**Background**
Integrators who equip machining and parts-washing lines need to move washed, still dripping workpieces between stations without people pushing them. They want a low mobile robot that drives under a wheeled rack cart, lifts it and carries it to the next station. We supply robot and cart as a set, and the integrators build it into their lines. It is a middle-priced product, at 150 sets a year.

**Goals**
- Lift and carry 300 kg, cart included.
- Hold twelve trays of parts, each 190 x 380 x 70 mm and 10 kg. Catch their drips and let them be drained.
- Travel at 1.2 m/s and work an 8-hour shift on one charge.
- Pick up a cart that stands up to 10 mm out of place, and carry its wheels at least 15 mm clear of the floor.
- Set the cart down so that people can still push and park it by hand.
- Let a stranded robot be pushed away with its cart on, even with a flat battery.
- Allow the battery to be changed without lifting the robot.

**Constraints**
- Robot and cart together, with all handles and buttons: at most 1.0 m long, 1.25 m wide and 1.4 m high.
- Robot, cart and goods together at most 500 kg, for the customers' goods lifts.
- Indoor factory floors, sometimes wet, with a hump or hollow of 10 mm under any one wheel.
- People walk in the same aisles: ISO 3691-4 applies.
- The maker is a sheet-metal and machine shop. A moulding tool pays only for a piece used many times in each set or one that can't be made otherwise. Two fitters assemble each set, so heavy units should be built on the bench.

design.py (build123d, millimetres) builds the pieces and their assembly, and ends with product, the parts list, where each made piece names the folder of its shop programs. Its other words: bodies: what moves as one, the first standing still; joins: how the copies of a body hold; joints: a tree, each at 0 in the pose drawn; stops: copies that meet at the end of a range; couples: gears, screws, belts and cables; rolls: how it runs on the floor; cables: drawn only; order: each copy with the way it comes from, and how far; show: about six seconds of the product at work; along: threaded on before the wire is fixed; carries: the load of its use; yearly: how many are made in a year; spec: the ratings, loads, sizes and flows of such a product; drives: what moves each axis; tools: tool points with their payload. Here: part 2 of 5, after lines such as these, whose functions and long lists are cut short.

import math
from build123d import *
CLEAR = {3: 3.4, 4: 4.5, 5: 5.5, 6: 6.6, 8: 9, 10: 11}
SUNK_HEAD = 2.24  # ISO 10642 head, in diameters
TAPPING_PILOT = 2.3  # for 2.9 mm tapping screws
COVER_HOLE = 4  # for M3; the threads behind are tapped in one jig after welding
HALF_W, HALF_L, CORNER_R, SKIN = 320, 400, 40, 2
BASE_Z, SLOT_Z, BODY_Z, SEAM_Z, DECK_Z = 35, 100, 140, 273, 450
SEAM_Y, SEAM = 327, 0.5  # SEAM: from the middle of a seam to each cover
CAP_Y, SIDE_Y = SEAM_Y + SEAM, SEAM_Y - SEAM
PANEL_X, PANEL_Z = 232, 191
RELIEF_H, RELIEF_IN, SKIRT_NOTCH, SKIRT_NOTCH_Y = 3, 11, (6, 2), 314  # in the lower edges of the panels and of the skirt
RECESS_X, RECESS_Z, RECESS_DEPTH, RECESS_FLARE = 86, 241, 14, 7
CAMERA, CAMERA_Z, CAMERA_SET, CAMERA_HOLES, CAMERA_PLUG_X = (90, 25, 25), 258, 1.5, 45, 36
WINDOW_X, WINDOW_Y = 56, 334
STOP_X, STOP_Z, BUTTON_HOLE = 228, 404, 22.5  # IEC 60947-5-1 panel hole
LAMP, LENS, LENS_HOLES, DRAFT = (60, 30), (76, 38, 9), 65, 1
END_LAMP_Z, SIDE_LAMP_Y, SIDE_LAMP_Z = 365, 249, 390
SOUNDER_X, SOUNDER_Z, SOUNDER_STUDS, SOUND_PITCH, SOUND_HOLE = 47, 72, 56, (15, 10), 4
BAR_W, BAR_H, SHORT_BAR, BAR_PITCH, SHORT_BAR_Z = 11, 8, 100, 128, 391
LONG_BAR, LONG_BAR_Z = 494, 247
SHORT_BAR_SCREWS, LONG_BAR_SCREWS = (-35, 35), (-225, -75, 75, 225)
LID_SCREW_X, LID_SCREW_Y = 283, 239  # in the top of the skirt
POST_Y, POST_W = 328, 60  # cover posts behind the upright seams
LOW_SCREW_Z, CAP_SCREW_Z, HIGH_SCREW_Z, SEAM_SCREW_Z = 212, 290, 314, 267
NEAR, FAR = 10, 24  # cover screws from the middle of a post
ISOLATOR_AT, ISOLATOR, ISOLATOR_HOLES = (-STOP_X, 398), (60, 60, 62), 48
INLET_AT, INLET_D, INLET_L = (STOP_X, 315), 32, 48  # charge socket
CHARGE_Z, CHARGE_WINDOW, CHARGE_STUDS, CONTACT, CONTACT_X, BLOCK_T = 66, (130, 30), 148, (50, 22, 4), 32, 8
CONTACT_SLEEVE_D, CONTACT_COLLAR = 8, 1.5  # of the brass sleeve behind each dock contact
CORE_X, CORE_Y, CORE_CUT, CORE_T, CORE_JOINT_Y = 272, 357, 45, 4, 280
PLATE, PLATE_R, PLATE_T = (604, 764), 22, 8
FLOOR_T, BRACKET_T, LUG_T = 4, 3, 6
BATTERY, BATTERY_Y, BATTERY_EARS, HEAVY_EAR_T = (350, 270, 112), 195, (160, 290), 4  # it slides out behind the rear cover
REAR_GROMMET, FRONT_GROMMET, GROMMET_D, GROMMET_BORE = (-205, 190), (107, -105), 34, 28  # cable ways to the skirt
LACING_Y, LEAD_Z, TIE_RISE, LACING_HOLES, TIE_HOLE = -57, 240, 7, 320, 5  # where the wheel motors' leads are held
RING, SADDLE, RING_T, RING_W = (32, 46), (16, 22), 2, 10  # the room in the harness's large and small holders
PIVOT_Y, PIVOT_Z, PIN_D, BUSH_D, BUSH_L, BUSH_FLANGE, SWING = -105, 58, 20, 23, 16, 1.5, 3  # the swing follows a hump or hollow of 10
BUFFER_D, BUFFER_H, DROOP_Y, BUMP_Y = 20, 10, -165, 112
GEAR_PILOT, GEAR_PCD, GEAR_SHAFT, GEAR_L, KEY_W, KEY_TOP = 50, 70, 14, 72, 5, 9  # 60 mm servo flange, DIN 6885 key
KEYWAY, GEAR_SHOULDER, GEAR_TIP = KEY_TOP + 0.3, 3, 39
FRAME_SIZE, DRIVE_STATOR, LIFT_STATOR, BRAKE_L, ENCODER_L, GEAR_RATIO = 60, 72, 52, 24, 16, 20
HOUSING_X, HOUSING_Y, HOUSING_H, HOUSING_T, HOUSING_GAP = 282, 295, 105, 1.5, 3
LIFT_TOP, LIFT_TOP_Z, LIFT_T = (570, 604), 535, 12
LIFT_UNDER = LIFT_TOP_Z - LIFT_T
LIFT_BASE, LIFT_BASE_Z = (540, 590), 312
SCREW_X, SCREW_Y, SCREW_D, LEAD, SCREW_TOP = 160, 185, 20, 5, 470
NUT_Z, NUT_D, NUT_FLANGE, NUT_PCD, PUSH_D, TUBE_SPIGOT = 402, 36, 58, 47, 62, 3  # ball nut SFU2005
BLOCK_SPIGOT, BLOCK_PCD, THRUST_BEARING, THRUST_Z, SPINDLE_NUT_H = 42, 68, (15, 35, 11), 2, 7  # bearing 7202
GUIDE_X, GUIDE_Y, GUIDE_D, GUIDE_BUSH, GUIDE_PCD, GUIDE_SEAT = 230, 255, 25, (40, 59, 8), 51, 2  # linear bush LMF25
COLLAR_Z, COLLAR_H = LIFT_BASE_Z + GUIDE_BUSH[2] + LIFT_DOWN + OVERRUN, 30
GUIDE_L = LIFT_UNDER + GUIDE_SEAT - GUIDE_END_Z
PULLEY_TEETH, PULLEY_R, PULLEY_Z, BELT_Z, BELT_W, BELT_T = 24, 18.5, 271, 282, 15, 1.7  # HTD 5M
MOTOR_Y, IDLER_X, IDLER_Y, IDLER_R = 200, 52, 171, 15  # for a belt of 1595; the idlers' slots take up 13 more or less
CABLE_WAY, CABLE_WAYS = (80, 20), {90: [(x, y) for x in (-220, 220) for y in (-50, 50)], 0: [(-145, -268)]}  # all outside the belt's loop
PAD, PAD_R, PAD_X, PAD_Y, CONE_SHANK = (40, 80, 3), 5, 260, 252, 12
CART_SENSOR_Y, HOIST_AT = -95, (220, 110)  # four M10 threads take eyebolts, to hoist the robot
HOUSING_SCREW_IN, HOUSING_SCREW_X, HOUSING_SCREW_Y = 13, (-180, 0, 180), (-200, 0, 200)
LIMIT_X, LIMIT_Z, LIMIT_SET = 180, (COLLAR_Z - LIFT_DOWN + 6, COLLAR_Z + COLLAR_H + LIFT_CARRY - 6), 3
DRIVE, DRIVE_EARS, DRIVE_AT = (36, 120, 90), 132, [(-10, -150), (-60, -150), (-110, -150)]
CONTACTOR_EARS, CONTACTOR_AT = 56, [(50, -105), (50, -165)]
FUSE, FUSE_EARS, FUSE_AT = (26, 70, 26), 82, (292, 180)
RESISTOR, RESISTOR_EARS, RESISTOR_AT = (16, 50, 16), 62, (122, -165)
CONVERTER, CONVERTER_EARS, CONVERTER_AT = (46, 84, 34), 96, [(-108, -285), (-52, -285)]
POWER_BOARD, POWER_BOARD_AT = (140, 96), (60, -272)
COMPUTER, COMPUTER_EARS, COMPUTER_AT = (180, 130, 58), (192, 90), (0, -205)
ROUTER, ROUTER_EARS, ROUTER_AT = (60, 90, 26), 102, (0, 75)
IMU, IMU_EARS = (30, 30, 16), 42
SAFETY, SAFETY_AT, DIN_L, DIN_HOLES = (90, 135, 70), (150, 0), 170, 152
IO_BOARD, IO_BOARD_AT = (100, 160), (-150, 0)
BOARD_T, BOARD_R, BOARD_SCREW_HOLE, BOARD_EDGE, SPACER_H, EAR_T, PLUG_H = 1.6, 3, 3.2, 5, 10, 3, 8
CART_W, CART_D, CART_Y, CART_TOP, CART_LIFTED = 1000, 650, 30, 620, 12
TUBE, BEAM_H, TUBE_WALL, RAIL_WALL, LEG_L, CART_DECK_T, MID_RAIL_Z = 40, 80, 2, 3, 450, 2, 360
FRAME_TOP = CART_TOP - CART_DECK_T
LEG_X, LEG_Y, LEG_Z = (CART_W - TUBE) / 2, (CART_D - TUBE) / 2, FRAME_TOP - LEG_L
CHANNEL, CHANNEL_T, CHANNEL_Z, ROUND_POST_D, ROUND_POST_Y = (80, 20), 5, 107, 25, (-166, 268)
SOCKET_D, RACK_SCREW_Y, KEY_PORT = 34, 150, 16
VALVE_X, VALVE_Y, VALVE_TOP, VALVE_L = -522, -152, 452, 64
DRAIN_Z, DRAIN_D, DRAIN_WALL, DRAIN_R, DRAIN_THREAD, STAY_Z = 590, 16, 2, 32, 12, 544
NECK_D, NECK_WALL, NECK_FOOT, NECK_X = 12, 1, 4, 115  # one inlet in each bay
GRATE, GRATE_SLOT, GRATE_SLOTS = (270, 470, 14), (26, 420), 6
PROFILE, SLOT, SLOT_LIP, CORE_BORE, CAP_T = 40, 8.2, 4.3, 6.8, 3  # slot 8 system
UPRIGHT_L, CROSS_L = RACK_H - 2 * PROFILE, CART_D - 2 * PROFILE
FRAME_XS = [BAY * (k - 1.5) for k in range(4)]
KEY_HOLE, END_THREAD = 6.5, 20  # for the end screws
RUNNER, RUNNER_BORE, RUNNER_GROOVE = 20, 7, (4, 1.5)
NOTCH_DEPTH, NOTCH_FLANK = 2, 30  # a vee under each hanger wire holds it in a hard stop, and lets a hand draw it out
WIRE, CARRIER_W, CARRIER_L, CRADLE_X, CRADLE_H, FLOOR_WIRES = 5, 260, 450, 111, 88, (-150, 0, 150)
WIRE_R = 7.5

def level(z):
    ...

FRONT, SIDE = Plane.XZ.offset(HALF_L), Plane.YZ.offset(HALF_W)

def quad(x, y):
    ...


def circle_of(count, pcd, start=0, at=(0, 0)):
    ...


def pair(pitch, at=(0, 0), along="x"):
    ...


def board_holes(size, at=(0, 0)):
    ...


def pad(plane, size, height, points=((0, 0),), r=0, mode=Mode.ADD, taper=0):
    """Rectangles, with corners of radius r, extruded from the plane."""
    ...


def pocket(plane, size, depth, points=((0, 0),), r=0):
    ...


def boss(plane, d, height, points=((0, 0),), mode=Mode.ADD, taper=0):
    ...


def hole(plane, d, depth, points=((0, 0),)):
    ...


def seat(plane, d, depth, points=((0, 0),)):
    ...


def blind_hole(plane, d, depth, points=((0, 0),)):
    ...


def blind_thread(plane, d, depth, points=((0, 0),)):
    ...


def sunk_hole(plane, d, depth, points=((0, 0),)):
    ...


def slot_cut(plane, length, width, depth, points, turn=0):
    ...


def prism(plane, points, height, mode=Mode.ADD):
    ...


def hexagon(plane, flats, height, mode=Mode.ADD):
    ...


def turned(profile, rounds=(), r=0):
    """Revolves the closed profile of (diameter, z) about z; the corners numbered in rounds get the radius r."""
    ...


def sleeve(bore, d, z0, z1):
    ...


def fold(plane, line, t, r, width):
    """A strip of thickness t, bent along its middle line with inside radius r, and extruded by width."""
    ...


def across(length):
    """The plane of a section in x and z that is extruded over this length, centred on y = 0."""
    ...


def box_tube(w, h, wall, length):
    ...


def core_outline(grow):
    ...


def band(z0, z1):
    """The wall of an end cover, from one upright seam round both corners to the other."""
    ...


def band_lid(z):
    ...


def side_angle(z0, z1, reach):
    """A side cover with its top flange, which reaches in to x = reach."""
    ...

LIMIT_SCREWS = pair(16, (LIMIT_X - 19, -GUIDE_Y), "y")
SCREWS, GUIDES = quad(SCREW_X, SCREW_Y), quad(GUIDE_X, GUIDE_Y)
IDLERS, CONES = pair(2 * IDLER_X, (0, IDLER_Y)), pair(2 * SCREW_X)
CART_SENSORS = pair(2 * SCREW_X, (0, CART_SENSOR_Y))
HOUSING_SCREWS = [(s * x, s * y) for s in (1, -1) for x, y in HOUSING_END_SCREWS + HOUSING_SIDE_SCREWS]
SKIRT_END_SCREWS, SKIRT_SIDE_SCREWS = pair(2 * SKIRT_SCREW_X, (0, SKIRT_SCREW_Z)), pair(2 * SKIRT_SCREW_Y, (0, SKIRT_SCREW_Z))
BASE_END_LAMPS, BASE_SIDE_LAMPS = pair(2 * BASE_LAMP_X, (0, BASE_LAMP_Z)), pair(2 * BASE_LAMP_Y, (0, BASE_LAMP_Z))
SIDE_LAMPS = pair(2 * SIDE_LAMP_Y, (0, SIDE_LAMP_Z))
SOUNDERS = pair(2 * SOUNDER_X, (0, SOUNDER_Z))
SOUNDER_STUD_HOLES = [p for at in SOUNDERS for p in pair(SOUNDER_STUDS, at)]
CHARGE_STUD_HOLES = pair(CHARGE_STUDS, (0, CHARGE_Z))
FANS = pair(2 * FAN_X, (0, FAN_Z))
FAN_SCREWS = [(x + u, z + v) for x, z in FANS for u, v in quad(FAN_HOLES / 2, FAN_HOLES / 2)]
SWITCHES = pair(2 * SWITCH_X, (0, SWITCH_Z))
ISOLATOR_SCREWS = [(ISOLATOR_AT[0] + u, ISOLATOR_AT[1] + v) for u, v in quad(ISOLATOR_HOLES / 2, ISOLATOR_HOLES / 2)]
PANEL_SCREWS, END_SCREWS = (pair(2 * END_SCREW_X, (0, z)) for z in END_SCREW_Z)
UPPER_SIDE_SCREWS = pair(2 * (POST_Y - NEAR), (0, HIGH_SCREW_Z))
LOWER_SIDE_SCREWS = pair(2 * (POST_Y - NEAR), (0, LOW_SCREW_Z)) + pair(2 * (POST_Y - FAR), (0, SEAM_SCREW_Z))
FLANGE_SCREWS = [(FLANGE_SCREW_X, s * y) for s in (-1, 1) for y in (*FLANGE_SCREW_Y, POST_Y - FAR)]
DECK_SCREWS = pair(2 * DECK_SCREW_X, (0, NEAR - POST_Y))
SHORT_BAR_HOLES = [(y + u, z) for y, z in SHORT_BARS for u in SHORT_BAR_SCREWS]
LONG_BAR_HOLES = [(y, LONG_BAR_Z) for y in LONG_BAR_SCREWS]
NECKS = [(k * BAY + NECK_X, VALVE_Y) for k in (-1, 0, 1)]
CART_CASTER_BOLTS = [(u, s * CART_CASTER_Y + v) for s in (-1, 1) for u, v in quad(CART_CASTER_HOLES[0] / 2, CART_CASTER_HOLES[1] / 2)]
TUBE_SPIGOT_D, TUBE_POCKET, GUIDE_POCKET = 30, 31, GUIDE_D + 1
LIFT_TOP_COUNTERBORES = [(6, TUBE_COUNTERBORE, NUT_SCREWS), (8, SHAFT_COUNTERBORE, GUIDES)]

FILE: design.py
def make_lift_top():
    under = Plane(origin=(0, 0, -LIFT_T), x_dir=(1, 0, 0), z_dir=(0, 0, -1))
    with BuildPart() as part:
        pad(Plane.XY, LIFT_TOP, -LIFT_T, r=8)
        seat(under, TUBE_POCKET, TUBE_SPIGOT + 0.5, SCREWS)
        seat(under, GUIDE_POCKET, GUIDE_SEAT, GUIDES)
        seat(Plane.XY, CONE_SHANK, LIFT_T, CONES)
        for d, counterbore, points in LIFT_TOP_COUNTERBORES:
            hole(Plane.XY, CLEAR[d], LIFT_T, points)
            hole(Plane.XY, *counterbore, points)
        hole(Plane.XY, 12, LIFT_T, CART_SENSORS)
        hole(Plane.XY, 10, LIFT_T, quad(*HOIST_AT))
        hole(Plane.XY, 4, LIFT_T, HOUSING_SCREWS)
    return part.part


THRUST_CLIP_Z = THRUST_Z + 2 * THRUST_BEARING[2]
THRUST_END = THRUST_CLIP_Z + 4
THRUST_BLOCK = [(36, -6), (BLOCK_SPIGOT - 1, -6), (BLOCK_SPIGOT - 0.04, -5.5), (BLOCK_SPIGOT - 0.04, 0), (80, 0), (80, 8), (46, 8), (46, THRUST_END - 0.5), (45, THRUST_END),
                (36, THRUST_END), (35, THRUST_END - 0.5), (35, THRUST_CLIP_Z + 1.6), (37, THRUST_CLIP_Z + 1.6), (37, THRUST_CLIP_Z), (35, THRUST_CLIP_Z), (35, THRUST_Z), (30, THRUST_Z),
                (30, 0), (36, 0)]  # groove to DIN 472; the locknut's socket enters the 36


def make_bearing_block():
    with BuildPart() as part:
        turned(THRUST_BLOCK)
        hole(level(8), CLEAR[5], 8, circle_of(4, BLOCK_PCD, 45))
    return part.part


PUSH_L, NUT_ROOM = LIFT_UNDER - NUT_Z, NUT_D + 0.06
PUSH_TUBE = [(NUT_ROOM + 1, 0), (PUSH_D - 1, 0), (PUSH_D, 0.5), (PUSH_D, PUSH_L), (TUBE_SPIGOT_D, PUSH_L), (TUBE_SPIGOT_D, PUSH_L + TUBE_SPIGOT - 0.5), (TUBE_SPIGOT_D - 1, PUSH_L + TUBE_SPIGOT),
             (25, PUSH_L + TUBE_SPIGOT), (25, 44), (NUT_ROOM, 44), (NUT_ROOM, 0.5)]


def make_push_tube():
    with BuildPart() as part:
        turned(PUSH_TUBE)
        blind_thread(level(PUSH_L), 6, 16, circle_of(4, NUT_PCD, 45))
        blind_thread(Plane.YX, 6, 14, circle_of(4, NUT_PCD, 45))
    return part.part


STOP_WASHER_T = 4


def make_stop_washer():
    with BuildPart() as part:
        sleeve(CLEAR[8], 38, 0, STOP_WASHER_T)
    return part.part


CONE_H, CONE_TAIL, CONE_D, CONE_TIP, CONE_THREAD = 22, LIFT_T - 1, SOCKET_D - 2, 2, 17  # its tip finds a socket that is 16 off
CONE = [(0, -CONE_TAIL), (CONE_SHANK - 1, -CONE_TAIL), (CONE_SHANK - 0.04, 0.5 - CONE_TAIL), (CONE_SHANK - 0.04, 0), (CONE_D, 0), (CONE_D, 6), (CONE_TIP, CONE_H), (0, CONE_H)]


def make_locating_cone():
    with BuildPart() as part:
        turned(CONE)
        blind_thread(Plane.YX.offset(CONE_TAIL), 8, CONE_THREAD)
    return part.part


def make_load_pad():
    with BuildPart() as part:
        pad(Plane.XY, PAD, PAD[2], r=PAD_R)
    return part.part


def housing_panel(length, holes):
    """The wall's outside is x = 0, and its flange lies under z = 0."""
    x = z = -HOUSING_T / 2
    flange = 22
    fold(across(length), [(x, -HOUSING_H), (x, z), (-flange, z)], HOUSING_T, HOUSING_T, length)
    for s in (-1, 1):
        end, relief = s * length / 2, s * (length / 2 - 5)
        prism(Plane.XY, [(0, end), (-flange, end), (-flange, relief - s * (flange - 4)), (-4, relief), (0, relief)], -4, Mode.SUBTRACT)
    hole(Plane.XY, CLEAR[4], HOUSING_T, [(-HOUSING_SCREW_IN, u) for u in holes])


def make_housing_end():
    with BuildPart() as part:
        housing_panel(2 * HOUSING_X, HOUSING_SCREW_X)
    return part.part


def make_housing_side():
    with BuildPart() as part:
        housing_panel(2 * (HOUSING_Y - HOUSING_T - 0.2), HOUSING_SCREW_Y)
    return part.part


def make_limit_bracket():
    with BuildPart() as part:
        fold(across(30), [(-28, SKIN / 2), (SKIN / 2, SKIN / 2), (SKIN / 2, LIMIT_Z[1] + LIMIT_SET + 14 - LIFT_BASE_Z)], SKIN, SKIN, 30)
        slot_cut(Plane.YZ.offset(SKIN), 12.5 + LIMIT_SET, 12.5, SKIN, [(0, z + LIMIT_SET / 2 - LIFT_BASE_Z) for z in LIMIT_Z], 90)
        hole(level(SKIN), CLEAR[4], SKIN, [(x - LIMIT_X, y + GUIDE_Y) for x, y in LIMIT_SCREWS])
    return part.part


# ---------------------------------------------------------------- covers, drawn for the front and the left side
def base_band():
    band(BASE_Z, SLOT_Z)
    pocket(FRONT, LAMP, SKIN, BASE_END_LAMPS, r=1)
    hole(FRONT, COVER_HOLE, SKIN, SKIRT_END_SCREWS)


def make_front_band():
    with BuildPart() as part:
        base_band()
        hole(FRONT, SOUND_HOLE, SKIN, [(x + (i - 1.5) * SOUND_PITCH[0], z + j * SOUND_PITCH[1]) for x, z in SOUNDERS for i in range(4) for j in (-1, 0, 1)])
        hole(FRONT, 3, SKIN, SOUNDER_STUD_HOLES)
    return part.part


def make_rear_band():
    with BuildPart() as part:
        base_band()
        pocket(FRONT, CHARGE_WINDOW, SKIN, [(0, CHARGE_Z)], r=3)
        hole(FRONT, 3, SKIN, CHARGE_STUD_HOLES)
    return part.part


def make_base_lid():
    with BuildPart() as part:
        band_lid(SLOT_Z)
        prism(level(SLOT_Z), core_outline(1), -SKIN, Mode.SUBTRACT)
    return part.part


def make_base_side():
    with BuildPart() as part:
        side_angle(BASE_Z, SLOT_Z, CORE_X - 10)
        prism(level(SLOT_Z), core_outline(1), -SKIN, Mode.SUBTRACT)
        pocket(SIDE, LAMP, SKIN, BASE_SIDE_LAMPS, r=1)
        hole(SIDE, COVER_HOLE, SKIN, SKIRT_SIDE_SCREWS)
        hole(level(SLOT_Z), COVER_HOLE, SKIN, pair(2 * LID_SCREW_Y, (LID_SCREW_X, 0), "y"))
        pocket(SIDE, (SKIRT_NOTCH[0], 2 * SKIRT_NOTCH[1]), SKIN, pair(2 * SKIRT_NOTCH_Y, (0, BASE_Z)), r=1)
    return part.part


def lower_band():
    band(BODY_Z, SEAM_Z - SEAM)
    hole(FRONT, COVER_HOLE, SKIN, END_SCREWS)
    hole(SIDE, COVER_HOLE, 2 * HALF_W, [(-POST_Y - NEAR, LOW_SCREW_Z)])


def make_front_cover():
    with BuildPart() as part:
        lower_band()
        pocket(FRONT, (2 * (PANEL_X + 2 * SEAM), 2 * (PANEL_Z + 2 * SEAM - BODY_Z)), SKIN, [(0, BODY_Z)], r=1)
        pocket(FRONT, (2 * (RECESS_X + SEAM), 2 * (SEAM_Z - RECESS_Z + SEAM)), SKIN, [(0, SEAM_Z)])
    return part.part


def make_rear_cover():
    """Nothing is wired to it: it comes off for the battery."""
    with BuildPart() as part:
        lower_band()
        hole(FRONT, COVER_HOLE, SKIN, PANEL_SCREWS)
    return part.part


def make_front_panel():
    with BuildPart() as part:
        pad(FRONT, (2 * PANEL_X, PANEL_Z - BODY_Z), -SKIN, [(0, (PANEL_Z + BODY_Z) / 2)], r=1)
        pocket(FRONT, (2 * (PANEL_X - RELIEF_IN), 2 * RELIEF_H), SKIN, [(0, BODY_Z)], r=1)
        hole(FRONT, COVER_HOLE, SKIN, PANEL_SCREWS)
    return part.part


def upper_band():
    band(SEAM_Z + SEAM, DECK_Z)
    pocket(FRONT, LAMP, SKIN, [(0, END_LAMP_Z)], r=1)
    hole(FRONT, BUTTON_HOLE, SKIN, [(STOP_X, STOP_Z)])
    hole(SIDE, COVER_HOLE, 2 * HALF_W, [(-POST_Y - NEAR, CAP_SCREW_Z)])


def make_upper_cover():
    with BuildPart() as part:
        upper_band()
    return part.part


def make_switch_cover():
    """The upper rear cover"""
    with BuildPart() as part:
        upper_band()
        hole(FRONT, BUTTON_HOLE, SKIN, [*SWITCHES, ISOLATOR_AT])
        hole(FRONT, CLEAR[4], SKIN, ISOLATOR_SCREWS)
        hole(FRONT, INLET_D + 0.5, SKIN, [INLET_AT])
        hole(FRONT, CLEAR[5], SKIN, FAN_SCREWS)
        for rise, length in ((0, 74), (8, 72), (16, 66), (24, 56), (32, 38)):  # fan grilles
            slot_cut(FRONT, length, 5, SKIN, sorted({(x, z + s * rise) for x, z in FANS for s in (-1, 1)}))
    return part.part


OPENING_X, OPENING_Y = HOUSING_X + HOUSING_GAP, HOUSING_Y + HOUSING_GAP

def make_end_deck():
    with BuildPart() as part:
        band_lid(DECK_Z)
        pad(level(DECK_Z), (2 * (OPENING_X - 2 * SEAM), CAP_Y - OPENING_Y), -SKIN, [(0, -(CAP_Y + OPENING_Y) / 2)])
        pocket(level(DECK_Z), (2 * (WINDOW_X + SEAM), 2 * (HALF_L - WINDOW_Y + SEAM)), SKIN, [(0, -HALF_L)])
        hole(level(DECK_Z), COVER_HOLE, SKIN, DECK_SCREWS)
    return part.part


def make_antenna_window():
    front = HALF_L - SKIN - SEAM
    with BuildPart() as part:
        pad(level(DECK_Z), (2 * WINDOW_X, front - WINDOW_Y), -SKIN, [(0, -(front + WINDOW_Y) / 2)])
        pad(level(DECK_Z - SKIN), (2 * WINDOW_X + 28, front - WINDOW_Y + 14), -SKIN, [(0, 7 - (front + WINDOW_Y) / 2)], r=3)
    return part.part


def make_upper_side():
    with BuildPart() as part:
        side_angle(SEAM_Z + SEAM, DECK_Z, OPENING_X)
        pocket(SIDE, LAMP, SKIN, SIDE_LAMPS, r=1)
        hole(SIDE, COVER_HOLE, SKIN, UPPER_SIDE_SCREWS)
        hole(SIDE, CLEAR[3], SKIN, SHORT_BAR_HOLES)
        hole(level(DECK_Z), COVER_HOLE, SKIN, FLANGE_SCREWS)
    return part.part


def make_lower_side():
    with BuildPart() as part:
        pad(SIDE, (2 * SIDE_Y, SEAM_Z - SEAM - BODY_Z), -SKIN, [(0, (SEAM_Z - SEAM + BODY_Z) / 2)], r=1)
        pocket(SIDE, (2 * (SIDE_Y - RELIEF_IN), 2 * RELIEF_H), SKIN, [(0, BODY_Z)], r=1)
        hole(SIDE, COVER_HOLE, SKIN, LOWER_SIDE_SCREWS)
        hole(SIDE, CLEAR[3], SKIN, LONG_BAR_HOLES)
    return part.part


def rubbing_bar(length, screws):
    pad(Plane.XY, (length, BAR_W), BAR_H)
    blind_hole(Plane.YX, TAPPING_PILOT, 6.4, [(0, x) for x in screws])


def make_short_bar():
    with BuildPart() as part:
        rubbing_bar(SHORT_BAR, SHORT_BAR_SCREWS)
    return part.part


def make_long_bar():
    with BuildPart() as part:
        rubbing_bar(LONG_BAR, LONG_BAR_SCREWS)
    return part.part


def make_lamp_lens():
    back, high = Plane(origin=(0, 0, -SKIN), x_dir=(1, 0, 0), z_dir=(0, 0, -1)), LENS[2] - SKIN
    with BuildPart() as part:
        pad(Plane.XY, LENS, -SKIN, r=3)
        pad(Plane.XY, (LAMP[0] - 0.4, LAMP[1] - 0.4), SKIN, r=1)
        pocket(back, (LAMP[0] - 2 * SKIN, LAMP[1] - 2 * SKIN), SKIN, r=1)
        pad(back, (LAMP[0], 1.4), high, pair(LENS[1] - 4, along="y"), taper=DRAFT)
        boss(back, 6, high, pair(LENS_HOLES), taper=DRAFT)
        roots = [wire for face in part.faces().filter_by(Plane.XY) if abs(face.center().Z + SKIN) < 0.01 for wire in face.inner_wires() if wire.bounding_box().size.Y < 10]
        ceiling = min((face for face in part.faces().filter_by(Plane.XY) if abs(face.center().Z) < 0.01), key=lambda face: len(face.inner_wires()))
        fillet([edge for wire in (*roots, ceiling.outer_wire()) for edge in wire.edges()], 0.5)
        boss(back.offset(high), TAPPING_PILOT + 0.1, -high - 0.5, pair(LENS_HOLES), Mode.SUBTRACT, 0.6 * DRAFT)
    return part.part


def camera_recess():
    """A wedge that is flush at its foot, deepest at the seam, and flares toward the front."""
    x, top = RECESS_X - 1.5, SEAM_Z - SEAM
    with BuildPart() as wedge:
        prism(Plane.YZ.offset(-x), [(-HALF_L, RECESS_Z + 1.5), (RECESS_DEPTH - HALF_L, top), (-HALF_L, top)], 2 * x)
        prism(level(RECESS_Z), [(-x, -HALF_L), (x, -HALF_L), (x - RECESS_FLARE, RECESS_DEPTH - HALF_L), (RECESS_FLARE - x, RECESS_DEPTH - HALF_L)], top - RECESS_Z, Mode.INTERSECT)
    return wedge.part


CAMERA_SEAT = CAMERA_SET + CAMERA[2]


def make_camera_bezel():
    high, middle = SEAM_Z - SEAM - RECESS_Z, [(0, (SEAM_Z - SEAM + RECESS_Z) / 2)]
    with BuildPart() as part:
        pad(FRONT, (2 * RECESS_X, high), -SKIN, middle)
        pad(FRONT.offset(-SKIN), (2 * RECESS_X + 26, high + 24), -3, [(0, middle[0][1] - 6)], r=3)
        pad(FRONT.offset(-SKIN), (2 * RECESS_X + 2, high + 6), -RECESS_DEPTH, middle)
        pad(FRONT.offset(-SKIN), (CAMERA[0] + 8, high + 6), SKIN - CAMERA_SEAT - 3, middle)
        add(camera_recess(), mode=Mode.SUBTRACT)
        slot_cut(FRONT, CAMERA[0] + 1, CAMERA[1] + 1, CAMERA_SEAT, [(0, CAMERA_Z)])
        hole(FRONT, CLEAR[3], CAMERA_SEAT + 3, pair(CAMERA_HOLES, (0, CAMERA_Z)))
        hole(FRONT, 12, CAMERA_SEAT + 3, [(CAMERA_PLUG_X, CAMERA_Z)])
    return part.part


def make_contact_block():
    with BuildPart() as part:
        pad(Plane.XY, (CHARGE_STUDS + 14, CHARGE_WINDOW[1] + 8), -BLOCK_T, r=4)
        pad(Plane.XY, (CHARGE_WINDOW[0] - 0.6, CHARGE_WINDOW[1] - 0.6), SKIN, r=3)
        pocket(level(SKIN), (CONTACT[0] + 0.6, CONTACT[1] + 0.6), CONTACT[2] - 1, pair(2 * CONTACT_X), r=2)
        hole(Plane.XY, CONTACT_SLEEVE_D + 0.4, BLOCK_T, pair(2 * CONTACT_X))
        hole(Plane.XY, CLEAR[3], BLOCK_T, pair(CHARGE_STUDS))
    return part.part


def make_charge_contact():
    with BuildPart() as part:
        pad(Plane.XY, CONTACT, -CONTACT[2], r=2)
        sunk_hole(Plane.XY, 4, CONTACT[2])
    return part.part


CONTACT_BACK = SKIN + 1 - CONTACT[2]
CONTACT_SLEEVE = [(CLEAR[4], CONTACT_BACK), (CONTACT_SLEEVE_D - 0.6, CONTACT_BACK), (CONTACT_SLEEVE_D, CONTACT_BACK - 0.3), (CONTACT_SLEEVE_D, -BLOCK_T), (14, -BLOCK_T),
                  (14, -BLOCK_T - CONTACT_COLLAR), (CLEAR[4], -BLOCK_T - CONTACT_COLLAR)]


def make_contact_sleeve():
    """The screw clamps contact, sleeve and nut metal to metal; the plastic block only carries them."""
    with BuildPart() as part:
        turned(CONTACT_SLEEVE)
    return part.part


def bare_board(size, holes):
    pad(Plane.XY, size, BOARD_T, r=BOARD_R)
    hole(level(BOARD_T), BOARD_SCREW_HOLE, BOARD_T, holes)


def make_lamp_board():
    with BuildPart() as part:
        bare_board(LENS, pair(LENS_HOLES))
    return part.part


def make_power_board():
    with BuildPart() as part:
        bare_board(POWER_BOARD, board_holes(POWER_BOARD))
    return part.part


def make_io_board():
    with BuildPart() as part:
        bare_board(IO_BOARD, board_holes(IO_BOARD))
    return part.part


# ---------------------------------------------------------------- cart; tubes lie along z with their underside toward -y
def make_cart_leg():
    with BuildPart() as part:
        box_tube(TUBE, TUBE, TUBE_WALL, LEG_L)
    return part.part


def make_cart_rail():
    with BuildPart() as part:
        box_tube(TUBE, TUBE, RAIL_WALL, CROSS_L)
        hole(Plane.XZ.offset(TUBE / 2), 4, RAIL_WALL, [(0, CROSS_L / 2)])  # vent for welding
    return part.part


END_BEAM_L = CART_W - 2 * TUBE


def make_end_beam():
    with BuildPart() as part:
        box_tube(TUBE, BEAM_H, TUBE_WALL, END_BEAM_L)
        hole(Plane.XZ.offset(BEAM_H / 2), 4, TUBE_WALL, [(0, END_BEAM_L / 2)])  # vent for welding
    return part.part


def cross_beam():
    screws = pair(2 * RACK_SCREW_Y, (0, CROSS_L / 2), "y")
    box_tube(TUBE, BEAM_H, TUBE_WALL, CROSS_L)
    hole(Plane.XZ.offset(BEAM_H / 2), CLEAR[8], BEAM_H, screws)
    hole(Plane.XZ.offset(BEAM_H / 2), KEY_PORT, TUBE_WALL, screws)  # lets the rack screw and its key in


def make_side_beam():
    with BuildPart() as part:
        cross_beam()
    return part.part


PIPE_WAYS = pair(2 * (CART_Y - VALVE_Y), (DRAIN_Z - FRAME_TOP + BEAM_H / 2, CROSS_L / 2), "y")
PIPE_HOLE, BEND_HOLE = DRAIN_D + 1, DRAIN_D + 5


def make_drain_beam():
    with BuildPart() as part:
        cross_beam()
        hole(Plane.YZ.offset(TUBE / 2), BEND_HOLE, TUBE, PIPE_WAYS[1:])
    return part.part


def make_dock_beam():
    with BuildPart() as part:
        cross_beam()
        hole(Plane.XZ.offset(BEAM_H / 2), SOCKET_D, TUBE_WALL, pair(2 * CART_Y, (0, CROSS_L / 2), "y"))  # the cart docks either way round
        hole(Plane.YZ.offset(TUBE / 2), PIPE_HOLE, TUBE, PIPE_WAYS)
    return part.part


def make_bearer_beam():
    """It rests on the lift's pads, as far out as the lift reaches"""
    with BuildPart() as part:
        box_tube(TUBE, BEAM_H, TUBE_WALL, CROSS_L)
        hole(Plane.YZ.offset(TUBE / 2), PIPE_HOLE, TUBE, PIPE_WAYS)
    return part.part


RACK_SCREWS = [(x, s * RACK_SCREW_Y) for x in FRAME_XS for s in (-1, 1)]


def make_cart_deck():
    with BuildPart() as part:
        pad(Plane.XY, (CART_W - 4, CART_D - 4), -CART_DECK_T, r=2)
        hole(Plane.XY, CLEAR[8], CART_DECK_T, RACK_SCREWS)
        hole(Plane.XY, NECK_D + 0.2, CART_DECK_T, [(x, y - CART_Y) for x, y in NECKS])
    return part.part


def make_round_post():
    with BuildPart() as part:
        boss(Plane.XY, ROUND_POST_D, LEG_Z - CHANNEL_Z)
    return part.part


def make_caster_channel():
    x, z = (CHANNEL[0] - CHANNEL_T) / 2, -CHANNEL_T / 2
    with BuildPart() as part:
        fold(across(CART_D), [(-x, -CHANNEL[1]), (-x, z), (x, z), (x, -CHANNEL[1])], CHANNEL_T, CHANNEL_T, CART_D)
        hole(Plane.XY, 5, CHANNEL_T, CART_CASTER_BOLTS)
    return part.part


DRAIN_END_X = NECKS[-1][0] + 12
DRAIN_LINE = [(DRAIN_END_X, 0, 0), (VALVE_X, 0, 0), (VALVE_X, 0, VALVE_TOP - DRAIN_THREAD - DRAIN_Z)]
NECK_L, DRAIN_CAP_T = CART_TOP - DRAIN_Z - NECK_FOOT, 3


def make_drain_pipe():
    with BuildPart() as part:
        with BuildLine() as way:
            FilletPolyline(*DRAIN_LINE, radius=DRAIN_R)
        with BuildSketch(Plane.YZ.offset(DRAIN_END_X)):
            Circle(DRAIN_D / 2)
            Circle(DRAIN_D / 2 - DRAIN_WALL, mode=Mode.SUBTRACT)
        sweep(path=way.wire())
        hole(level(DRAIN_D / 2), NECK_D + 0.2, DRAIN_D / 2, [(x, 0) for x, _ in NECKS])
    return part.part


def make_drain_neck():
    with BuildPart() as part:
        sleeve(NECK_D - 2 * NECK_WALL, NECK_D, 0, NECK_L)
    return part.part


def make_drain_cap():
    with BuildPart() as part:
        boss(Plane.XY, DRAIN_D, DRAIN_CAP_T)
    return part.part


def make_pipe_stay():
    reach = -VALVE_X - CART_W / 2
    with BuildPart() as part:
        pad(Plane.XY, (reach, 30), LUG_T, [(reach / 2, 0)])
        hole(level(LUG_T), DRAIN_D + 0.2, LUG_T)
    return part.part


def make_drip_grate():
    x, z = (GRATE[0] - SKIN) / 2, GRATE[2] - SKIN / 2
    with BuildPart() as part:
        fold(across(GRATE[1]), [(-x, 0), (-x, z), (x, z), (x, 0)], SKIN, SKIN, GRATE[1])
        slot_cut(level(GRATE[2]), GRATE_SLOT[1], GRATE_SLOT[0], SKIN, [((k - (GRATE_SLOTS - 1) / 2) * 35, 0) for k in range(GRATE_SLOTS)], 90)
    return part.part


# ---------------------------------------------------------------- rack; profiles lie along z
VOID, VOID_AT = 6.4, 15  # the profile's corner voids


def profile_section():
    half, mouth = PROFILE / 2, SLOT / 2
    flank = [(mouth, half), (mouth, half - SLOT_LIP), (10, half - SLOT_LIP), (10, 11.8), (5.2, 7)]
    with BuildSketch() as section:
        RectangleRounded(PROFILE, PROFILE, 1.5)
        with PolarLocations(0, 4):
            Polygon(*flank[::-1], *[(-x, y) for x, y in flank], align=None, mode=Mode.SUBTRACT)
        with Locations(*quad(VOID_AT, VOID_AT)):
            RectangleRounded(VOID, VOID, 1, mode=Mode.SUBTRACT)
        Circle(CORE_BORE / 2, mode=Mode.SUBTRACT)
    return section.sketch


def runner_section():
    with BuildSketch() as section:
        RectangleRounded(RUNNER, RUNNER, 1)
        with PolarLocations(RUNNER / 2, 4):
            Rectangle(2 * RUNNER_GROOVE[1], RUNNER_GROOVE[0], mode=Mode.SUBTRACT)
        Circle(RUNNER_BORE / 2, mode=Mode.SUBTRACT)
    return section.sketch


def tapped_profile(length):
    extrude(profile_section(), amount=length)
    hole(level(length), 8, END_THREAD)
    hole(Plane.YX, 8, END_THREAD)


LONG_L = CART_W - 2 * CAP_T


def make_long_member():
    keys = [(0, x + LONG_L / 2) for x in FRAME_XS]
    with BuildPart() as part:
        extrude(profile_section(), amount=LONG_L)
        hole(Plane.XZ.offset(PROFILE / 2), KEY_HOLE, PROFILE, keys)
        hole(Plane.YZ.offset(PROFILE / 2), KEY_HOLE, PROFILE, keys)
    return part.part


def make_cross_member():
    with BuildPart() as part:
        tapped_profile(CROSS_L)
        hole(Plane.XZ.offset(PROFILE / 2), KEY_HOLE, PROFILE, [(0, CROSS_L / 2)])
    return part.part


def make_upright():
    with BuildPart() as part:
        tapped_profile(UPRIGHT_L)
    return part.part


NOTCHES = pair(CARRIER_L, (CART_D / 2, 0))


def make_runner():
    with BuildPart() as part:
        extrude(runner_section(), amount=CART_D)
        sunk_hole(Plane.YZ.offset(RUNNER / 2), 5, RUNNER, pair(2 * LEG_Y, (0, CART_D / 2), "y"))
        half, top = NOTCH_DEPTH / math.tan(math.radians(NOTCH_FLANK)), RUNNER / 2
        for z, _ in NOTCHES:
            prism(Plane.YZ.offset(-top), [(top, z - half), (top, z + half), (top - NOTCH_DEPTH, z)], RUNNER, Mode.SUBTRACT)
    return part.part


CRADLE_Y = CARRIER_L / 2 - WIRE
CRADLE_LINE = [(0, -CRADLE_Y, WIRE / 2), (0, -CRADLE_Y, WIRE / 2 - CRADLE_H), (0, CRADLE_Y, WIRE / 2 - CRADLE_H), (0, CRADLE_Y, WIRE / 2)]
GUIDE_WIRE_L, FLOOR_WIRE_L = CARRIER_L + 2 * WIRE, 2 * CRADLE_X + WIRE


def make_cradle_wire():
    with BuildPart() as part:
        with BuildLine() as way:
            FilletPolyline(*CRADLE_LINE, radius=WIRE_R)
        with BuildSketch(Plane(origin=CRADLE_LINE[0])):
            Circle(WIRE / 2)
        sweep(path=way.wire())
    return part.part


def make_hanger_wire():
    with BuildPart() as part:
        Cylinder(WIRE / 2, CARRIER_W)
    return part.part


def make_guide_wire():
    with BuildPart() as part:
        Cylinder(WIRE / 2, GUIDE_WIRE_L)
    return part.part


def make_floor_wire():
    with BuildPart() as part:
        Cylinder(WIRE / 2, FLOOR_WIRE_L)
    return part.part


# ---------------------------------------------------------------- bought: fasteners and machine elements
CAP_HEAD = {3: (5.5, 2.5), 4: (7, 3), 5: (8.5, 4), 6: (10, 5), 8: (13, 6)}  # across, key
BUTTON_HEAD = {3: (5.7, 2), 4: (7.6, 2.5), 5: (9.5, 3), 6: (10.5, 4), 8: (14, 5)}
NUT = {3: (5.5, 2.4), 4: (7, 3.2), 8: (13, 6.8), 12: (18, 10.8)}  # flats, height
WASHER = {4: (4.3, 9, 0.8), 8: (8.4, 16, 1.6)}


def make_fastener(name):
    """A standard part by its name, such as ISO4762 M6x20."""
    kind, size = name.split()
    d, length = [*map(float, size.lstrip("M").split("x")), 0][:2]
    shank = [(0, -length), (d - 0.8, -length), (d, 0.4 - length)]
    with BuildPart() as part:
        if kind == "ISO4762":
            across_head, key = CAP_HEAD[d]
            turned([*shank, (d, 0), (across_head, 0), (across_head, 0.9 * d), (0.9 * across_head, d), (0, d)])
            hexagon(level(d), key, -0.55 * d, Mode.SUBTRACT)
        elif kind == "ISO7380":
            across_head, key = BUTTON_HEAD[d]
            turned([*shank, (d, 0), (across_head, 0), (across_head, 0.08 * d), (0.9 * across_head, 0.22 * d), (0.48 * across_head, 0.55 * d), (0, 0.55 * d)])
            hexagon(level(0.55 * d), key, -0.33 * d, Mode.SUBTRACT)
        elif kind == "ISO10642":
            turned([*shank, (d, (1 - SUNK_HEAD) * d / 2), (SUNK_HEAD * d, 0), (0, 0)])
            hexagon(Plane.XY, 0.62 * d, -0.44 * d, Mode.SUBTRACT)
        elif kind == "TAPPING":
            turned([(0, -length), (0.2 * d, -length), (d, 0.8 * d - length), (d, 0), (1.9 * d, 0), (1.9 * d, 0.48 * d), (1.25 * d, 0.83 * d), (0, 0.83 * d)])
            for size in ((d, 0.2 * d), (0.2 * d, d)):
                pocket(level(0.83 * d), size, 0.45 * d)
        elif kind in ("ISO4026", "ROD"):
            turned([*shank, (d, 0), (0, 0)])
            if kind == "ISO4026":
                hexagon(Plane.XY, d / 2, -0.6 * d, Mode.SUBTRACT)
        elif kind == "ISO2338":
            turned([(0, 0), (d - 0.6, 0), (d, 1), (d, length - 1), (d - 0.6, length), (0, length)])
        elif kind == "STUD":
            boss(Plane.XY, d, length)
        elif kind == "ISO7089":
            sleeve(WASHER[d][0], WASHER[d][1], 0, WASHER[d][2])
        else:
            flats, high = NUT[d][0], d / 2 if kind == "ISO4035" else NUT[d][1]
            hexagon(Plane.XY, flats, high)
            if kind == "ISO10511":
                boss(level(high), 0.9 * flats, max(0.3 * d, 1.6))
            hole(level(2 * d), d, 2 * d)
    return part.part


def make_ring(bore, d, height):
    """A bearing's ring or a roller."""
    with BuildPart() as part:
        sleeve(bore, d, 0, height)
        chamfer(part.edges().filter_by(GeomType.CIRCLE), 0.6)
    return part.part


def make_circlip(bore, d, t):
    with BuildPart() as part:
        sleeve(bore, d, 0, t)
        pocket(level(t), (d / 2, d / 5), t, [(d / 2, 0)])
    return part.part


def make_locknut(thread, d, face, height):
    with BuildPart() as part:
        turned([(thread, 0), (d, 0), (d, height - 1.5), (face, height), (thread, height)])
        with PolarLocations(d / 2, 4):
            Box(4, 4, 2 * height, mode=Mode.SUBTRACT)
    return part.part


def make_pivot_bush():
    with BuildPart() as part:
        turned([(PIN_D, BUSH_FLANGE - BUSH_L), (BUSH_D, BUSH_FLANGE - BUSH_L), (BUSH_D, 0), (30, 0), (30, BUSH_FLANGE), (PIN_D, BUSH_FLANGE)])
    return part.part


def make_buffer():
    """Its stud points up from z = 0."""
    with BuildPart() as part:
        turned([(0, -BUFFER_H), (BUFFER_D, -BUFFER_H), (BUFFER_D, 0), (6, 0), (6, PLATE_T - 0.5), (5, PLATE_T), (0, PLATE_T)])
    return part.part


def make_cable_ring(room):
    """The leads run along y, and are laid in through the gap on top."""
    wide, high = room
    with BuildPart() as part:
        pad(across(RING_W), (wide + 2 * RING_T, high + 2 * RING_T), RING_W, [(0, high / 2 + RING_T)], r=2 * RING_T)
        pad(across(RING_W), room, RING_W, [(0, high / 2 + RING_T)], RING_T, Mode.SUBTRACT)
        pocket(level(high + 2 * RING_T), (8, RING_W), RING_T)
        hole(level(RING_T), CLEAR[4], RING_T)
    return part.part


def make_slot_nut(thread):
    """Its face bears on the slot's lips at z = 0, and the slot runs along y."""
    with BuildPart() as part:
        prism(across(18), [(-6.8, 0), (-6.8, -3.5), (-4, -6), (4, -6), (6.8, -3.5), (6.8, 0), (3.9, 0), (3.9, 2), (-3.9, 2), (-3.9, 0)], 18)
        hole(level(2), thread, 8)
    return part.part


def make_end_cap():
    with BuildPart() as part:
        pad(Plane.XY, (PROFILE, PROFILE), CAP_T, r=1.5)
        pad(Plane.XY, (VOID, VOID), -10, quad(VOID_AT, VOID_AT), r=1)
        hole(level(CAP_T), 14, CAP_T)
    return part.part


def make_grommet(plate_t):
    lip, low = GROMMET_D + 4, -plate_t
    with BuildPart() as part:
        turned([(GROMMET_BORE, low - 2), (GROMMET_D, low - 2), (lip, low), (GROMMET_D, low), (GROMMET_D, 0), (lip + 2, 0), (lip + 2, 2), (GROMMET_BORE, 2)])
    return part.part


def make_way_grommet():
    length, width = CABLE_WAY
    with BuildPart() as part:
        for z, grow, height in ((-LIFT_T - 1.5, 3, 1.5), (-LIFT_T, 0, LIFT_T), (0, 4, 2)):
            with BuildSketch(level(z)):
                SlotOverall(length + grow, width + grow)
                SlotOverall(length - 3, width - 3, mode=Mode.SUBTRACT)
            extrude(amount=height)
    return part.part


def make_lead_tie(lead):
    """Its barb passes the lacing bar, whose top is z = 0; the lead runs along y."""
    with BuildPart() as part:
        turned([(0, -SKIN - 3), (3, -SKIN - 3), (TIE_HOLE + 1, -SKIN), (TIE_HOLE - 0.2, -SKIN), (TIE_HOLE - 0.2, 0), (10, 0), (10, 1.5), (0, 1.5)])
        pad(Plane.XY, (4, 4), TIE_RISE)
        boss(across(4), lead + 2.8, 4, [(0, TIE_RISE)])
        boss(across(4), lead + 0.4, 4, [(0, TIE_RISE)], Mode.SUBTRACT)
    return part.part


LUG_REACH, LUG_BARREL = 11, 10


def make_ring_lug():
    bore, d, t = WASHER[4]
    with BuildPart() as part:
        with BuildSketch():
            SlotCenterPoint((0, LUG_REACH / 2), (0, 0), d)
            Circle(bore / 2, mode=Mode.SUBTRACT)
        extrude(amount=-t)
        boss(Plane.XY, 7, -LUG_BARREL, [(0, LUG_REACH)])
    return part.part


SHOULDER_D, SHOULDER_L = 7, 5  # DIN 923 M5


def make_shoulder_screw():
    with BuildPart() as part:
        turned([(0, -7), (4.2, -7), (5, -6.6), (5, 0), (SHOULDER_D, 0), (SHOULDER_D, SHOULDER_L), (11, SHOULDER_L), (11, SHOULDER_L + 2.7), (0, SHOULDER_L + 2.7)])
        pocket(level(SHOULDER_L + 2.7), (11, 1.2), 1.3)
    return part.part


def make_leg_plug():
    inside = TUBE - 2 * TUBE_WALL
    with BuildPart() as part:
        pad(Plane.XY, (TUBE, TUBE), -1.5, r=TUBE_WALL)
        pad(Plane.XY, (inside, inside), 12, r=1)
        pocket(level(12), (inside - 4, inside - 4), 12, r=1)
    return part.part


def make_spacer():
    with BuildPart() as part:
        hexagon(Plane.XY, 5.5, SPACER_H)
        boss(Plane.XY, 3, -6)
        hole(level(SPACER_H), 3, 7)
    return part.part


# Servo gearmotors: the flange bears at z = 0, the shaft points along z, and the plugs stand toward +x.
ROTOR_D, MOTOR_PLUG_Y, MOTOR_PLUG_TOP = 32, 14, FRAME_SIZE / 2 + PLUG_H


def motor_plug(z, side=1):
    pad(Plane.YZ.offset(18), (12, 12), MOTOR_PLUG_TOP - 18, [(side * MOTOR_PLUG_Y, z)], r=2)


def make_gearbox_case():
    with BuildPart() as part:
        turned([(26, 3), (GEAR_PILOT - 0.6, 3), (GEAR_PILOT - 0.04, 2.6), (GEAR_PILOT - 0.04, 0), (82, 0), (82, -8), (58, -8), (58, 14 - GEAR_L), (16, 14 - GEAR_L), (16, -50), (44, -50), (44, -14), (26, -14)])
        pad(level(-GEAR_L), (FRAME_SIZE, FRAME_SIZE), 14, r=6)
        hole(level(14 - GEAR_L), 16, 14)
        hole(Plane.XY, CLEAR[5], 8, circle_of(4, GEAR_PCD))
    return part.part


def make_gearbox_output():
    """The planet carrier with its keyed shaft; the gears inside are undrawn."""
    shaft = GEAR_SHAFT - 0.02
    with BuildPart() as part:
        turned([(0, -20), (14.5, -20), (14.5, -49.9), (43, -49.9), (43, -14.1), (25.9, -14.1), (25.9, GEAR_SHOULDER), (shaft, GEAR_SHOULDER), (shaft, GEAR_TIP - 0.5), (shaft - 1, GEAR_TIP), (0, GEAR_TIP)])
        with BuildSketch(Plane.YZ.offset(4)):
            with Locations((0, 25)):
                SlotOverall(26, KEY_W - 0.02, rotation=90)
        extrude(amount=KEY_TOP - 4)
    return part.part


def make_stator(length):
    with BuildPart() as part:
        pad(level(-GEAR_L), (FRAME_SIZE, FRAME_SIZE), -length, r=10)
        for turn in (Plane.XZ, Plane.XZ.reverse()):
            pocket(turn.offset(FRAME_SIZE / 2), (3, 2 * (GEAR_L + length)), 1.5, [(u, 0) for u in (-12, -4, 4, 12)])
        motor_plug(14 - GEAR_L - length)
        hole(level(-GEAR_L), 14.1, length)
        hole(level(-GEAR_L - 10), ROTOR_D + 1, length - 18)
    return part.part


def make_rotor(length):
    tail = -GEAR_L - length
    end = tail - BRAKE_L - 8
    with BuildPart() as part:
        turned([(0, end), (14, end), (14, tail + 8.1), (ROTOR_D, tail + 8.1), (ROTOR_D, -GEAR_L - 10.1), (14, -GEAR_L - 10.1), (14, -21), (0, -21)])
    return part.part


def make_brake():
    with BuildPart() as part:
        sleeve(14.1, 56, -BRAKE_L, 0)
        motor_plug(-BRAKE_L / 2)
    return part.part


def make_encoder(*sides):
    with BuildPart() as part:
        turned([(14.1, 0), (52, 0), (52, 1 - ENCODER_L), (50, -ENCODER_L), (0, -ENCODER_L), (0, -9), (14.1, -9)])
        for side in sides:
            motor_plug(-ENCODER_L / 2, side)
    return part.part


PULLEY_SEAT, FLAT_AT, SET_SCREW_Z = 12, 5, 4.5


def make_ball_screw():
    """z = 0 is the lift base's top; the ball track is undrawn."""
    low, top, journal = PULLEY_Z - LIFT_BASE_Z, SCREW_TOP - LIFT_BASE_Z, THRUST_BEARING[0]
    with BuildPart() as part:
        turned([(0, low), (PULLEY_SEAT - 1, low), (PULLEY_SEAT - 0.02, low + 0.5), (PULLEY_SEAT - 0.02, -13), (journal, -13), (journal, THRUST_CLIP_Z), (SCREW_D - 0.1, THRUST_CLIP_Z),
                (SCREW_D - 0.1, top - 1), (SCREW_D - 2, top), (0, top)])
        pocket(level(low + SET_SCREW_Z + 2.5), (4, PULLEY_SEAT), 5, [(FLAT_AT + 2, 0)])  # a closed flat, so that the pulley cannot drop off
    return part.part


def make_ball_nut():
    with BuildPart() as part:
        turned([(SCREW_D, -10), (NUT_FLANGE, -10), (NUT_FLANGE, 0), (NUT_D, 0), (NUT_D, 40), (NUT_D - 2, 41), (SCREW_D, 41)])
        hole(Plane.XY, CLEAR[6], 10, circle_of(4, NUT_PCD, 45))
    return part.part


def make_linear_bush():
    d, length, flange = GUIDE_BUSH
    with BuildPart() as part:
        turned([(GUIDE_D + 0.03, flange - length), (d - 1, flange - length), (d - 0.02, flange - length + 0.5), (d - 0.02, 0), (62, 0), (62, flange), (GUIDE_D + 0.03, flange)])
        hole(level(flange), CLEAR[5], flange, circle_of(4, GUIDE_PCD, 45))
        hole(level(flange), 9, 5, circle_of(4, GUIDE_PCD, 45))
    return part.part


GUIDE_THREAD = 20


def make_guide_shaft():
    with BuildPart() as part:
        turned([(0, 0), (GUIDE_D - 2, 0), (GUIDE_D, 1), (GUIDE_D, GUIDE_L - 1), (GUIDE_D - 2, GUIDE_L), (0, GUIDE_L)])
        blind_thread(level(GUIDE_L), 8, GUIDE_THREAD)
        blind_thread(Plane.YX, 8, GUIDE_THREAD)
    return part.part


def make_clamp_collar():
    with BuildPart() as part:
        sleeve(GUIDE_D, 45, 0, COLLAR_H)
        pocket(level(COLLAR_H), (14, 1.6), COLLAR_H, [(17, 0)])
        hole(Plane.XZ.offset(20), 8, 12, pair(COLLAR_H / 2, (17.5, COLLAR_H / 2), "y"))
    return part.part


def make_pulley(bore, keyed):
    low = BELT_Z - PULLEY_Z - 0.5
    with BuildPart() as part:
        with BuildSketch(level(low)):
            Circle(PULLEY_R)
            with PolarLocations(PULLEY_R - 0.5, PULLEY_TEETH):
                Circle(1.6, mode=Mode.SUBTRACT)
        extrude(amount=BELT_W + 1)
        boss(level(low), 42, -1.5)
        boss(level(low + BELT_W + 1), 42, 1.5)
        boss(Plane.XY, 28, low)
        hole(level(30), bore, 30)
        if keyed:
            pocket(level(30), (KEYWAY, KEY_W), 30, [(KEYWAY / 2, 0)])
        hole(Plane.YZ.offset(14), 4, 14, [(0, SET_SCREW_Z)])
    return part.part


def make_idler_sleeve():
    high = LIFT_BASE_Z - LIFT_T - BELT_Z + 4
    with BuildPart() as part:
        turned([(8.2, 0), (20, 0), (20, 1.9), (14, 1.9), (14, BELT_W + 6.1), (20, BELT_W + 6.1), (20, high), (8.2, high)])
    return part.part

def belt_side(grow):
    """The region inside the belt's toothed face (grow = 0) or its back (grow = BELT_T)."""
    wheels = [(SCREWS[0], 1), (IDLERS[1], -1), ((0, MOTOR_Y), 1), (IDLERS[0], -1), *((at, 1) for at in SCREWS[1:])]
    circles = [(Vector(*at), PULLEY_R + grow if way > 0 else grow - IDLER_R - BELT_T) for at, way in wheels]
    runs = []
    for (a, ra), (b, rb) in zip(circles, circles[1:] + circles[:1]):
        heading = math.atan2((b - a).Y, (b - a).X) + math.asin((ra - rb) / (b - a).length)
        outward = Vector(math.sin(heading), -math.cos(heading))
        runs.append((a + outward * ra, b + outward * rb))
    with BuildSketch() as region:
        with BuildLine():
            for (start, end), (following, _) in zip(runs, runs[1:] + runs[:1]):
                Line(start, end)
                TangentArc(end, following, tangent=end - start)
        make_face()
    return region.sketch


def make_belt():
    with BuildPart() as part:
        extrude(belt_side(BELT_T), amount=BELT_W, dir=(0, 0, 1))
        extrude(belt_side(0), amount=BELT_W, dir=(0, 0, 1), mode=Mode.SUBTRACT)
    return part.part


# Casters: the plate bears at z = 0, and the wheel trails toward +y.
PEDAL_T = 2


def make_caster_plate(size, holes, d, race):
    with BuildPart() as part:
        pad(Plane.XY, size, -size[2], r=6)
        boss(level(-size[2]), race, -3.5)
        turned([(0, -size[2]), (12, -size[2]), (12, -size[2] - 8.6), (20, -size[2] - 8.6), (20, -size[2] - 10.5), (0, -size[2] - 10.5)])
        hole(Plane.XY, d, size[2], quad(holes[0] / 2, holes[1] / 2))
    return part.part


def make_caster_fork(plate_t, race, drop, trail, wheel, pedal_t=0):
    top, inside = -plate_t - 3.55, wheel[1] / 2 + 0.5
    with BuildPart() as part:
        boss(level(top), race, -5)
        for x in (inside, -inside - 3):
            with BuildSketch(Plane.YZ.offset(x)):
                Polygon((-12, top - 1), (-12, top - 10), (trail - 9, -drop - 4), (trail + 10, -drop), (20, top - 12), (12, top - 1), align=None)
                with Locations((trail, -drop)):
                    Circle(11)
            extrude(amount=3)
        boss(Plane.YZ.offset(-inside - 3 - pedal_t), 10, 2 * inside + 6 + pedal_t, [(trail, -drop)])
        for s, x in ((-1, -inside - 3 - pedal_t), (1, inside + 3)):
            hexagon(Plane(origin=(x, trail, -drop), z_dir=(s, 0, 0)), 13, 4)
        hole(level(top), 12.1, 5)
    return part.part


def make_caster_wheel(wheel, edge):
    d, half = wheel[0], wheel[1] / 2
    with BuildPart() as part:
        turned([(10.1, -half), (26, -half), (30, 2 - half), (d - 24, 2 - half), (d - 20, -half), (d, -half), (d, half), (d - 20, half), (d - 24, half - 2), (30, half - 2), (26, half), (10.1, half)], (5, 6), edge)
    return part.part


def make_crowned_wheel(wheel, crown):
    """Its round tread swivels on a small patch."""
    r, half = wheel[0] / 2, wheel[1] / 2
    side = [(r - crown, half), (r - 10, half), (r - 12, half - 2), (15, half - 2), (13, half), (5.05, half)]
    with BuildPart() as part:
        with BuildSketch(Plane.XZ):
            with BuildLine():
                Polyline(*side, *[(x, -z) for x, z in side[::-1]])
                ThreePointArc((r - crown, -half), (r, 0), (r - crown, half))
            make_face()
        revolve(axis=Axis.Z)
    return part.part


def make_brake_pedal():
    """A rocker on the cart caster's axle, with a tread at each end."""
    with BuildPart() as part:
        with BuildSketch():
            Polygon((-26, 19), (-26, 12), (-8, -8), (8, -8), (27, -14), (30, -7), (8, 10), (-14, 20), align=None)
            Circle(13)
            Circle(5.05, mode=Mode.SUBTRACT)
        extrude(amount=PEDAL_T)
        prism(Plane.XY, [(-26, 17), (-14, 18), (-14, 20), (-26, 19)], 16)
        prism(Plane.XY, [(19, -0.5), (17.8, -2), (28.8, -8.6), (30, -7)], 28)
    return part.part


# ---------------------------------------------------------------- bought: electrics; a plug is drawn in each socket
DRIVE_PLUGS = {**{name: (-11, y) for name, y in zip(("supply", "motor", "encoder", "bus in", "bus out"), range(-48, 49, 24))},
               **{name: (3, y) for name, y in zip(("logic in", "logic out", "torque off"), (-36, -12, 36))}}
CONTACTOR_H, CONTACTOR_PLUGS = 52, {"in": (11, 0), "out": (-11, 0), "coil": (0, 13)}
FUSE_PLUGS, RESISTOR_PLUGS = {"in": (0, 24), "out": (0, -24)}, {"in": (0, 18), "out": (0, -18)}
CONVERTER_PLUGS = {"in": (0, 28), "out": (-15, -28), "out 2": (0, -28), "out 3": (15, -28)}
ROUTER_PLUGS = {"computer": (-15, -20), "scanner 1": (15, -20), "scanner 2": (15, 20), "supply": (-15, 20), "antenna 1": (-35, 0), "antenna 2": (35, 0)}
SAFETY_PLUGS = dict(zip(("supply", "cart 1", "board", "release", "stop 2", "limit 1", "limit 2", "cart 2", "reset", "scanner 2",
                         "stop 1", "scanner 1", "drives", "encoder 1", "encoder 2", "contactor 1", "contactor 2", "torque off 1", "torque off 2", "torque off 3"),
                        [(x, y) for x in (-33, -11, 11, 33) for y in (-52, -26, 0, 26, 52)]))
COMPUTER_PLUGS = {name: (x, 30) for name, x in zip(("board", "supply", "router", "imu", "camera", "battery"), range(-65, 66, 26))}
BATTERY_PLUGS = {**{name: (x, 62) for name, x in (("charge +", -155), ("bus", 100), ("minus", 125))},
                 **{name: (x, 48) for name, x in (("charge -", -125), ("socket -", -95), ("plus", 155))}}  # on its rear face


def eared_case(size, ears, holes, t=EAR_T, screw=4):
    pad(Plane.XY, size, size[2], r=2)
    pad(Plane.XY, ears, t, r=2)
    hole(level(t), CLEAR[screw], t, holes)


def plugs(plane, points, size=(14, 14)):
    pad(plane, size, PLUG_H, list(points), r=2)


def make_servo_drive():
    with BuildPart() as part:
        eared_case(DRIVE, (DRIVE[0], DRIVE_EARS + 12), pair(DRIVE_EARS, along="y"))
        pocket(Plane.YZ.offset(DRIVE[0] / 2), (5, DRIVE[2]), 7, [(y, DRIVE[2] / 2 + 6) for y in range(-50, 51, 10)])
        plugs(level(DRIVE[2]), DRIVE_PLUGS.values(), (12, 18))
    return part.part


def make_contactor():
    with BuildPart() as part:
        boss(Plane.XY, 42, CONTACTOR_H)
        pad(Plane.XY, (CONTACTOR_EARS + 12, 16), EAR_T, r=4)
        hole(level(EAR_T), CLEAR[4], EAR_T, pair(CONTACTOR_EARS))
        boss(level(CONTACTOR_H), 11, PLUG_H, list(CONTACTOR_PLUGS.values()))
    return part.part


def make_main_fuse():
    with BuildPart() as part:
        eared_case(FUSE, (16, FUSE_EARS + 12), pair(FUSE_EARS, along="y"), HEAVY_EAR_T)
        boss(level(FUSE[2]), 13, PLUG_H, list(FUSE_PLUGS.values()))
    return part.part


def make_precharge_resistor():
    with BuildPart() as part:
        eared_case(RESISTOR, (RESISTOR[0], RESISTOR_EARS + 12), pair(RESISTOR_EARS, along="y"))
        boss(level(RESISTOR[2]), 6, PLUG_H, list(RESISTOR_PLUGS.values()))
    return part.part


def make_converter():
    with BuildPart() as part:
        eared_case(CONVERTER, (24, CONVERTER_EARS + 12), pair(CONVERTER_EARS, along="y"))
        pocket(level(CONVERTER[2]), (3, 30), 8, [(x, 0) for x in range(-18, 19, 6)])
        plugs(level(CONVERTER[2]), CONVERTER_PLUGS.values(), (12, 14))
    return part.part


def make_computer():
    with BuildPart() as part:
        eared_case(COMPUTER, (COMPUTER_EARS[0] + 12, COMPUTER_EARS[1] + 20), quad(COMPUTER_EARS[0] / 2, COMPUTER_EARS[1] / 2))
        pocket(level(COMPUTER[2]), (6, COMPUTER[1]), 12, [(x, 0) for x in range(-80, 81, 10)])
        plugs(Plane.XZ.offset(-COMPUTER[1] / 2 - PLUG_H), COMPUTER_PLUGS.values(), (16, 12))
    return part.part


def make_router():
    with BuildPart() as part:
        eared_case((ROUTER[1], ROUTER[0], ROUTER[2]), (ROUTER_EARS + 12, 20), pair(ROUTER_EARS))
        plugs(level(ROUTER[2]), ROUTER_PLUGS.values(), (13, 12))
    return part.part


def make_imu():
    with BuildPart() as part:
        eared_case(IMU, (IMU_EARS + 12, 14), pair(IMU_EARS))
        plugs(level(IMU[2]), [(0, 0)], (10, 10))
    return part.part


DIN_H = 7.5  # top hat rail 35 x 7.5 to EN 60715


def make_din_rail():
    with BuildPart() as part:
        fold(across(DIN_L), [(-17.5, DIN_H - 0.5), (-13, DIN_H - 0.5), (-13, 0.5), (13, 0.5), (13, DIN_H - 0.5), (17.5, DIN_H - 0.5)], 1, 0.5, DIN_L)
        hole(level(1), CLEAR[4], 1, pair(DIN_HOLES, along="y"))
    return part.part
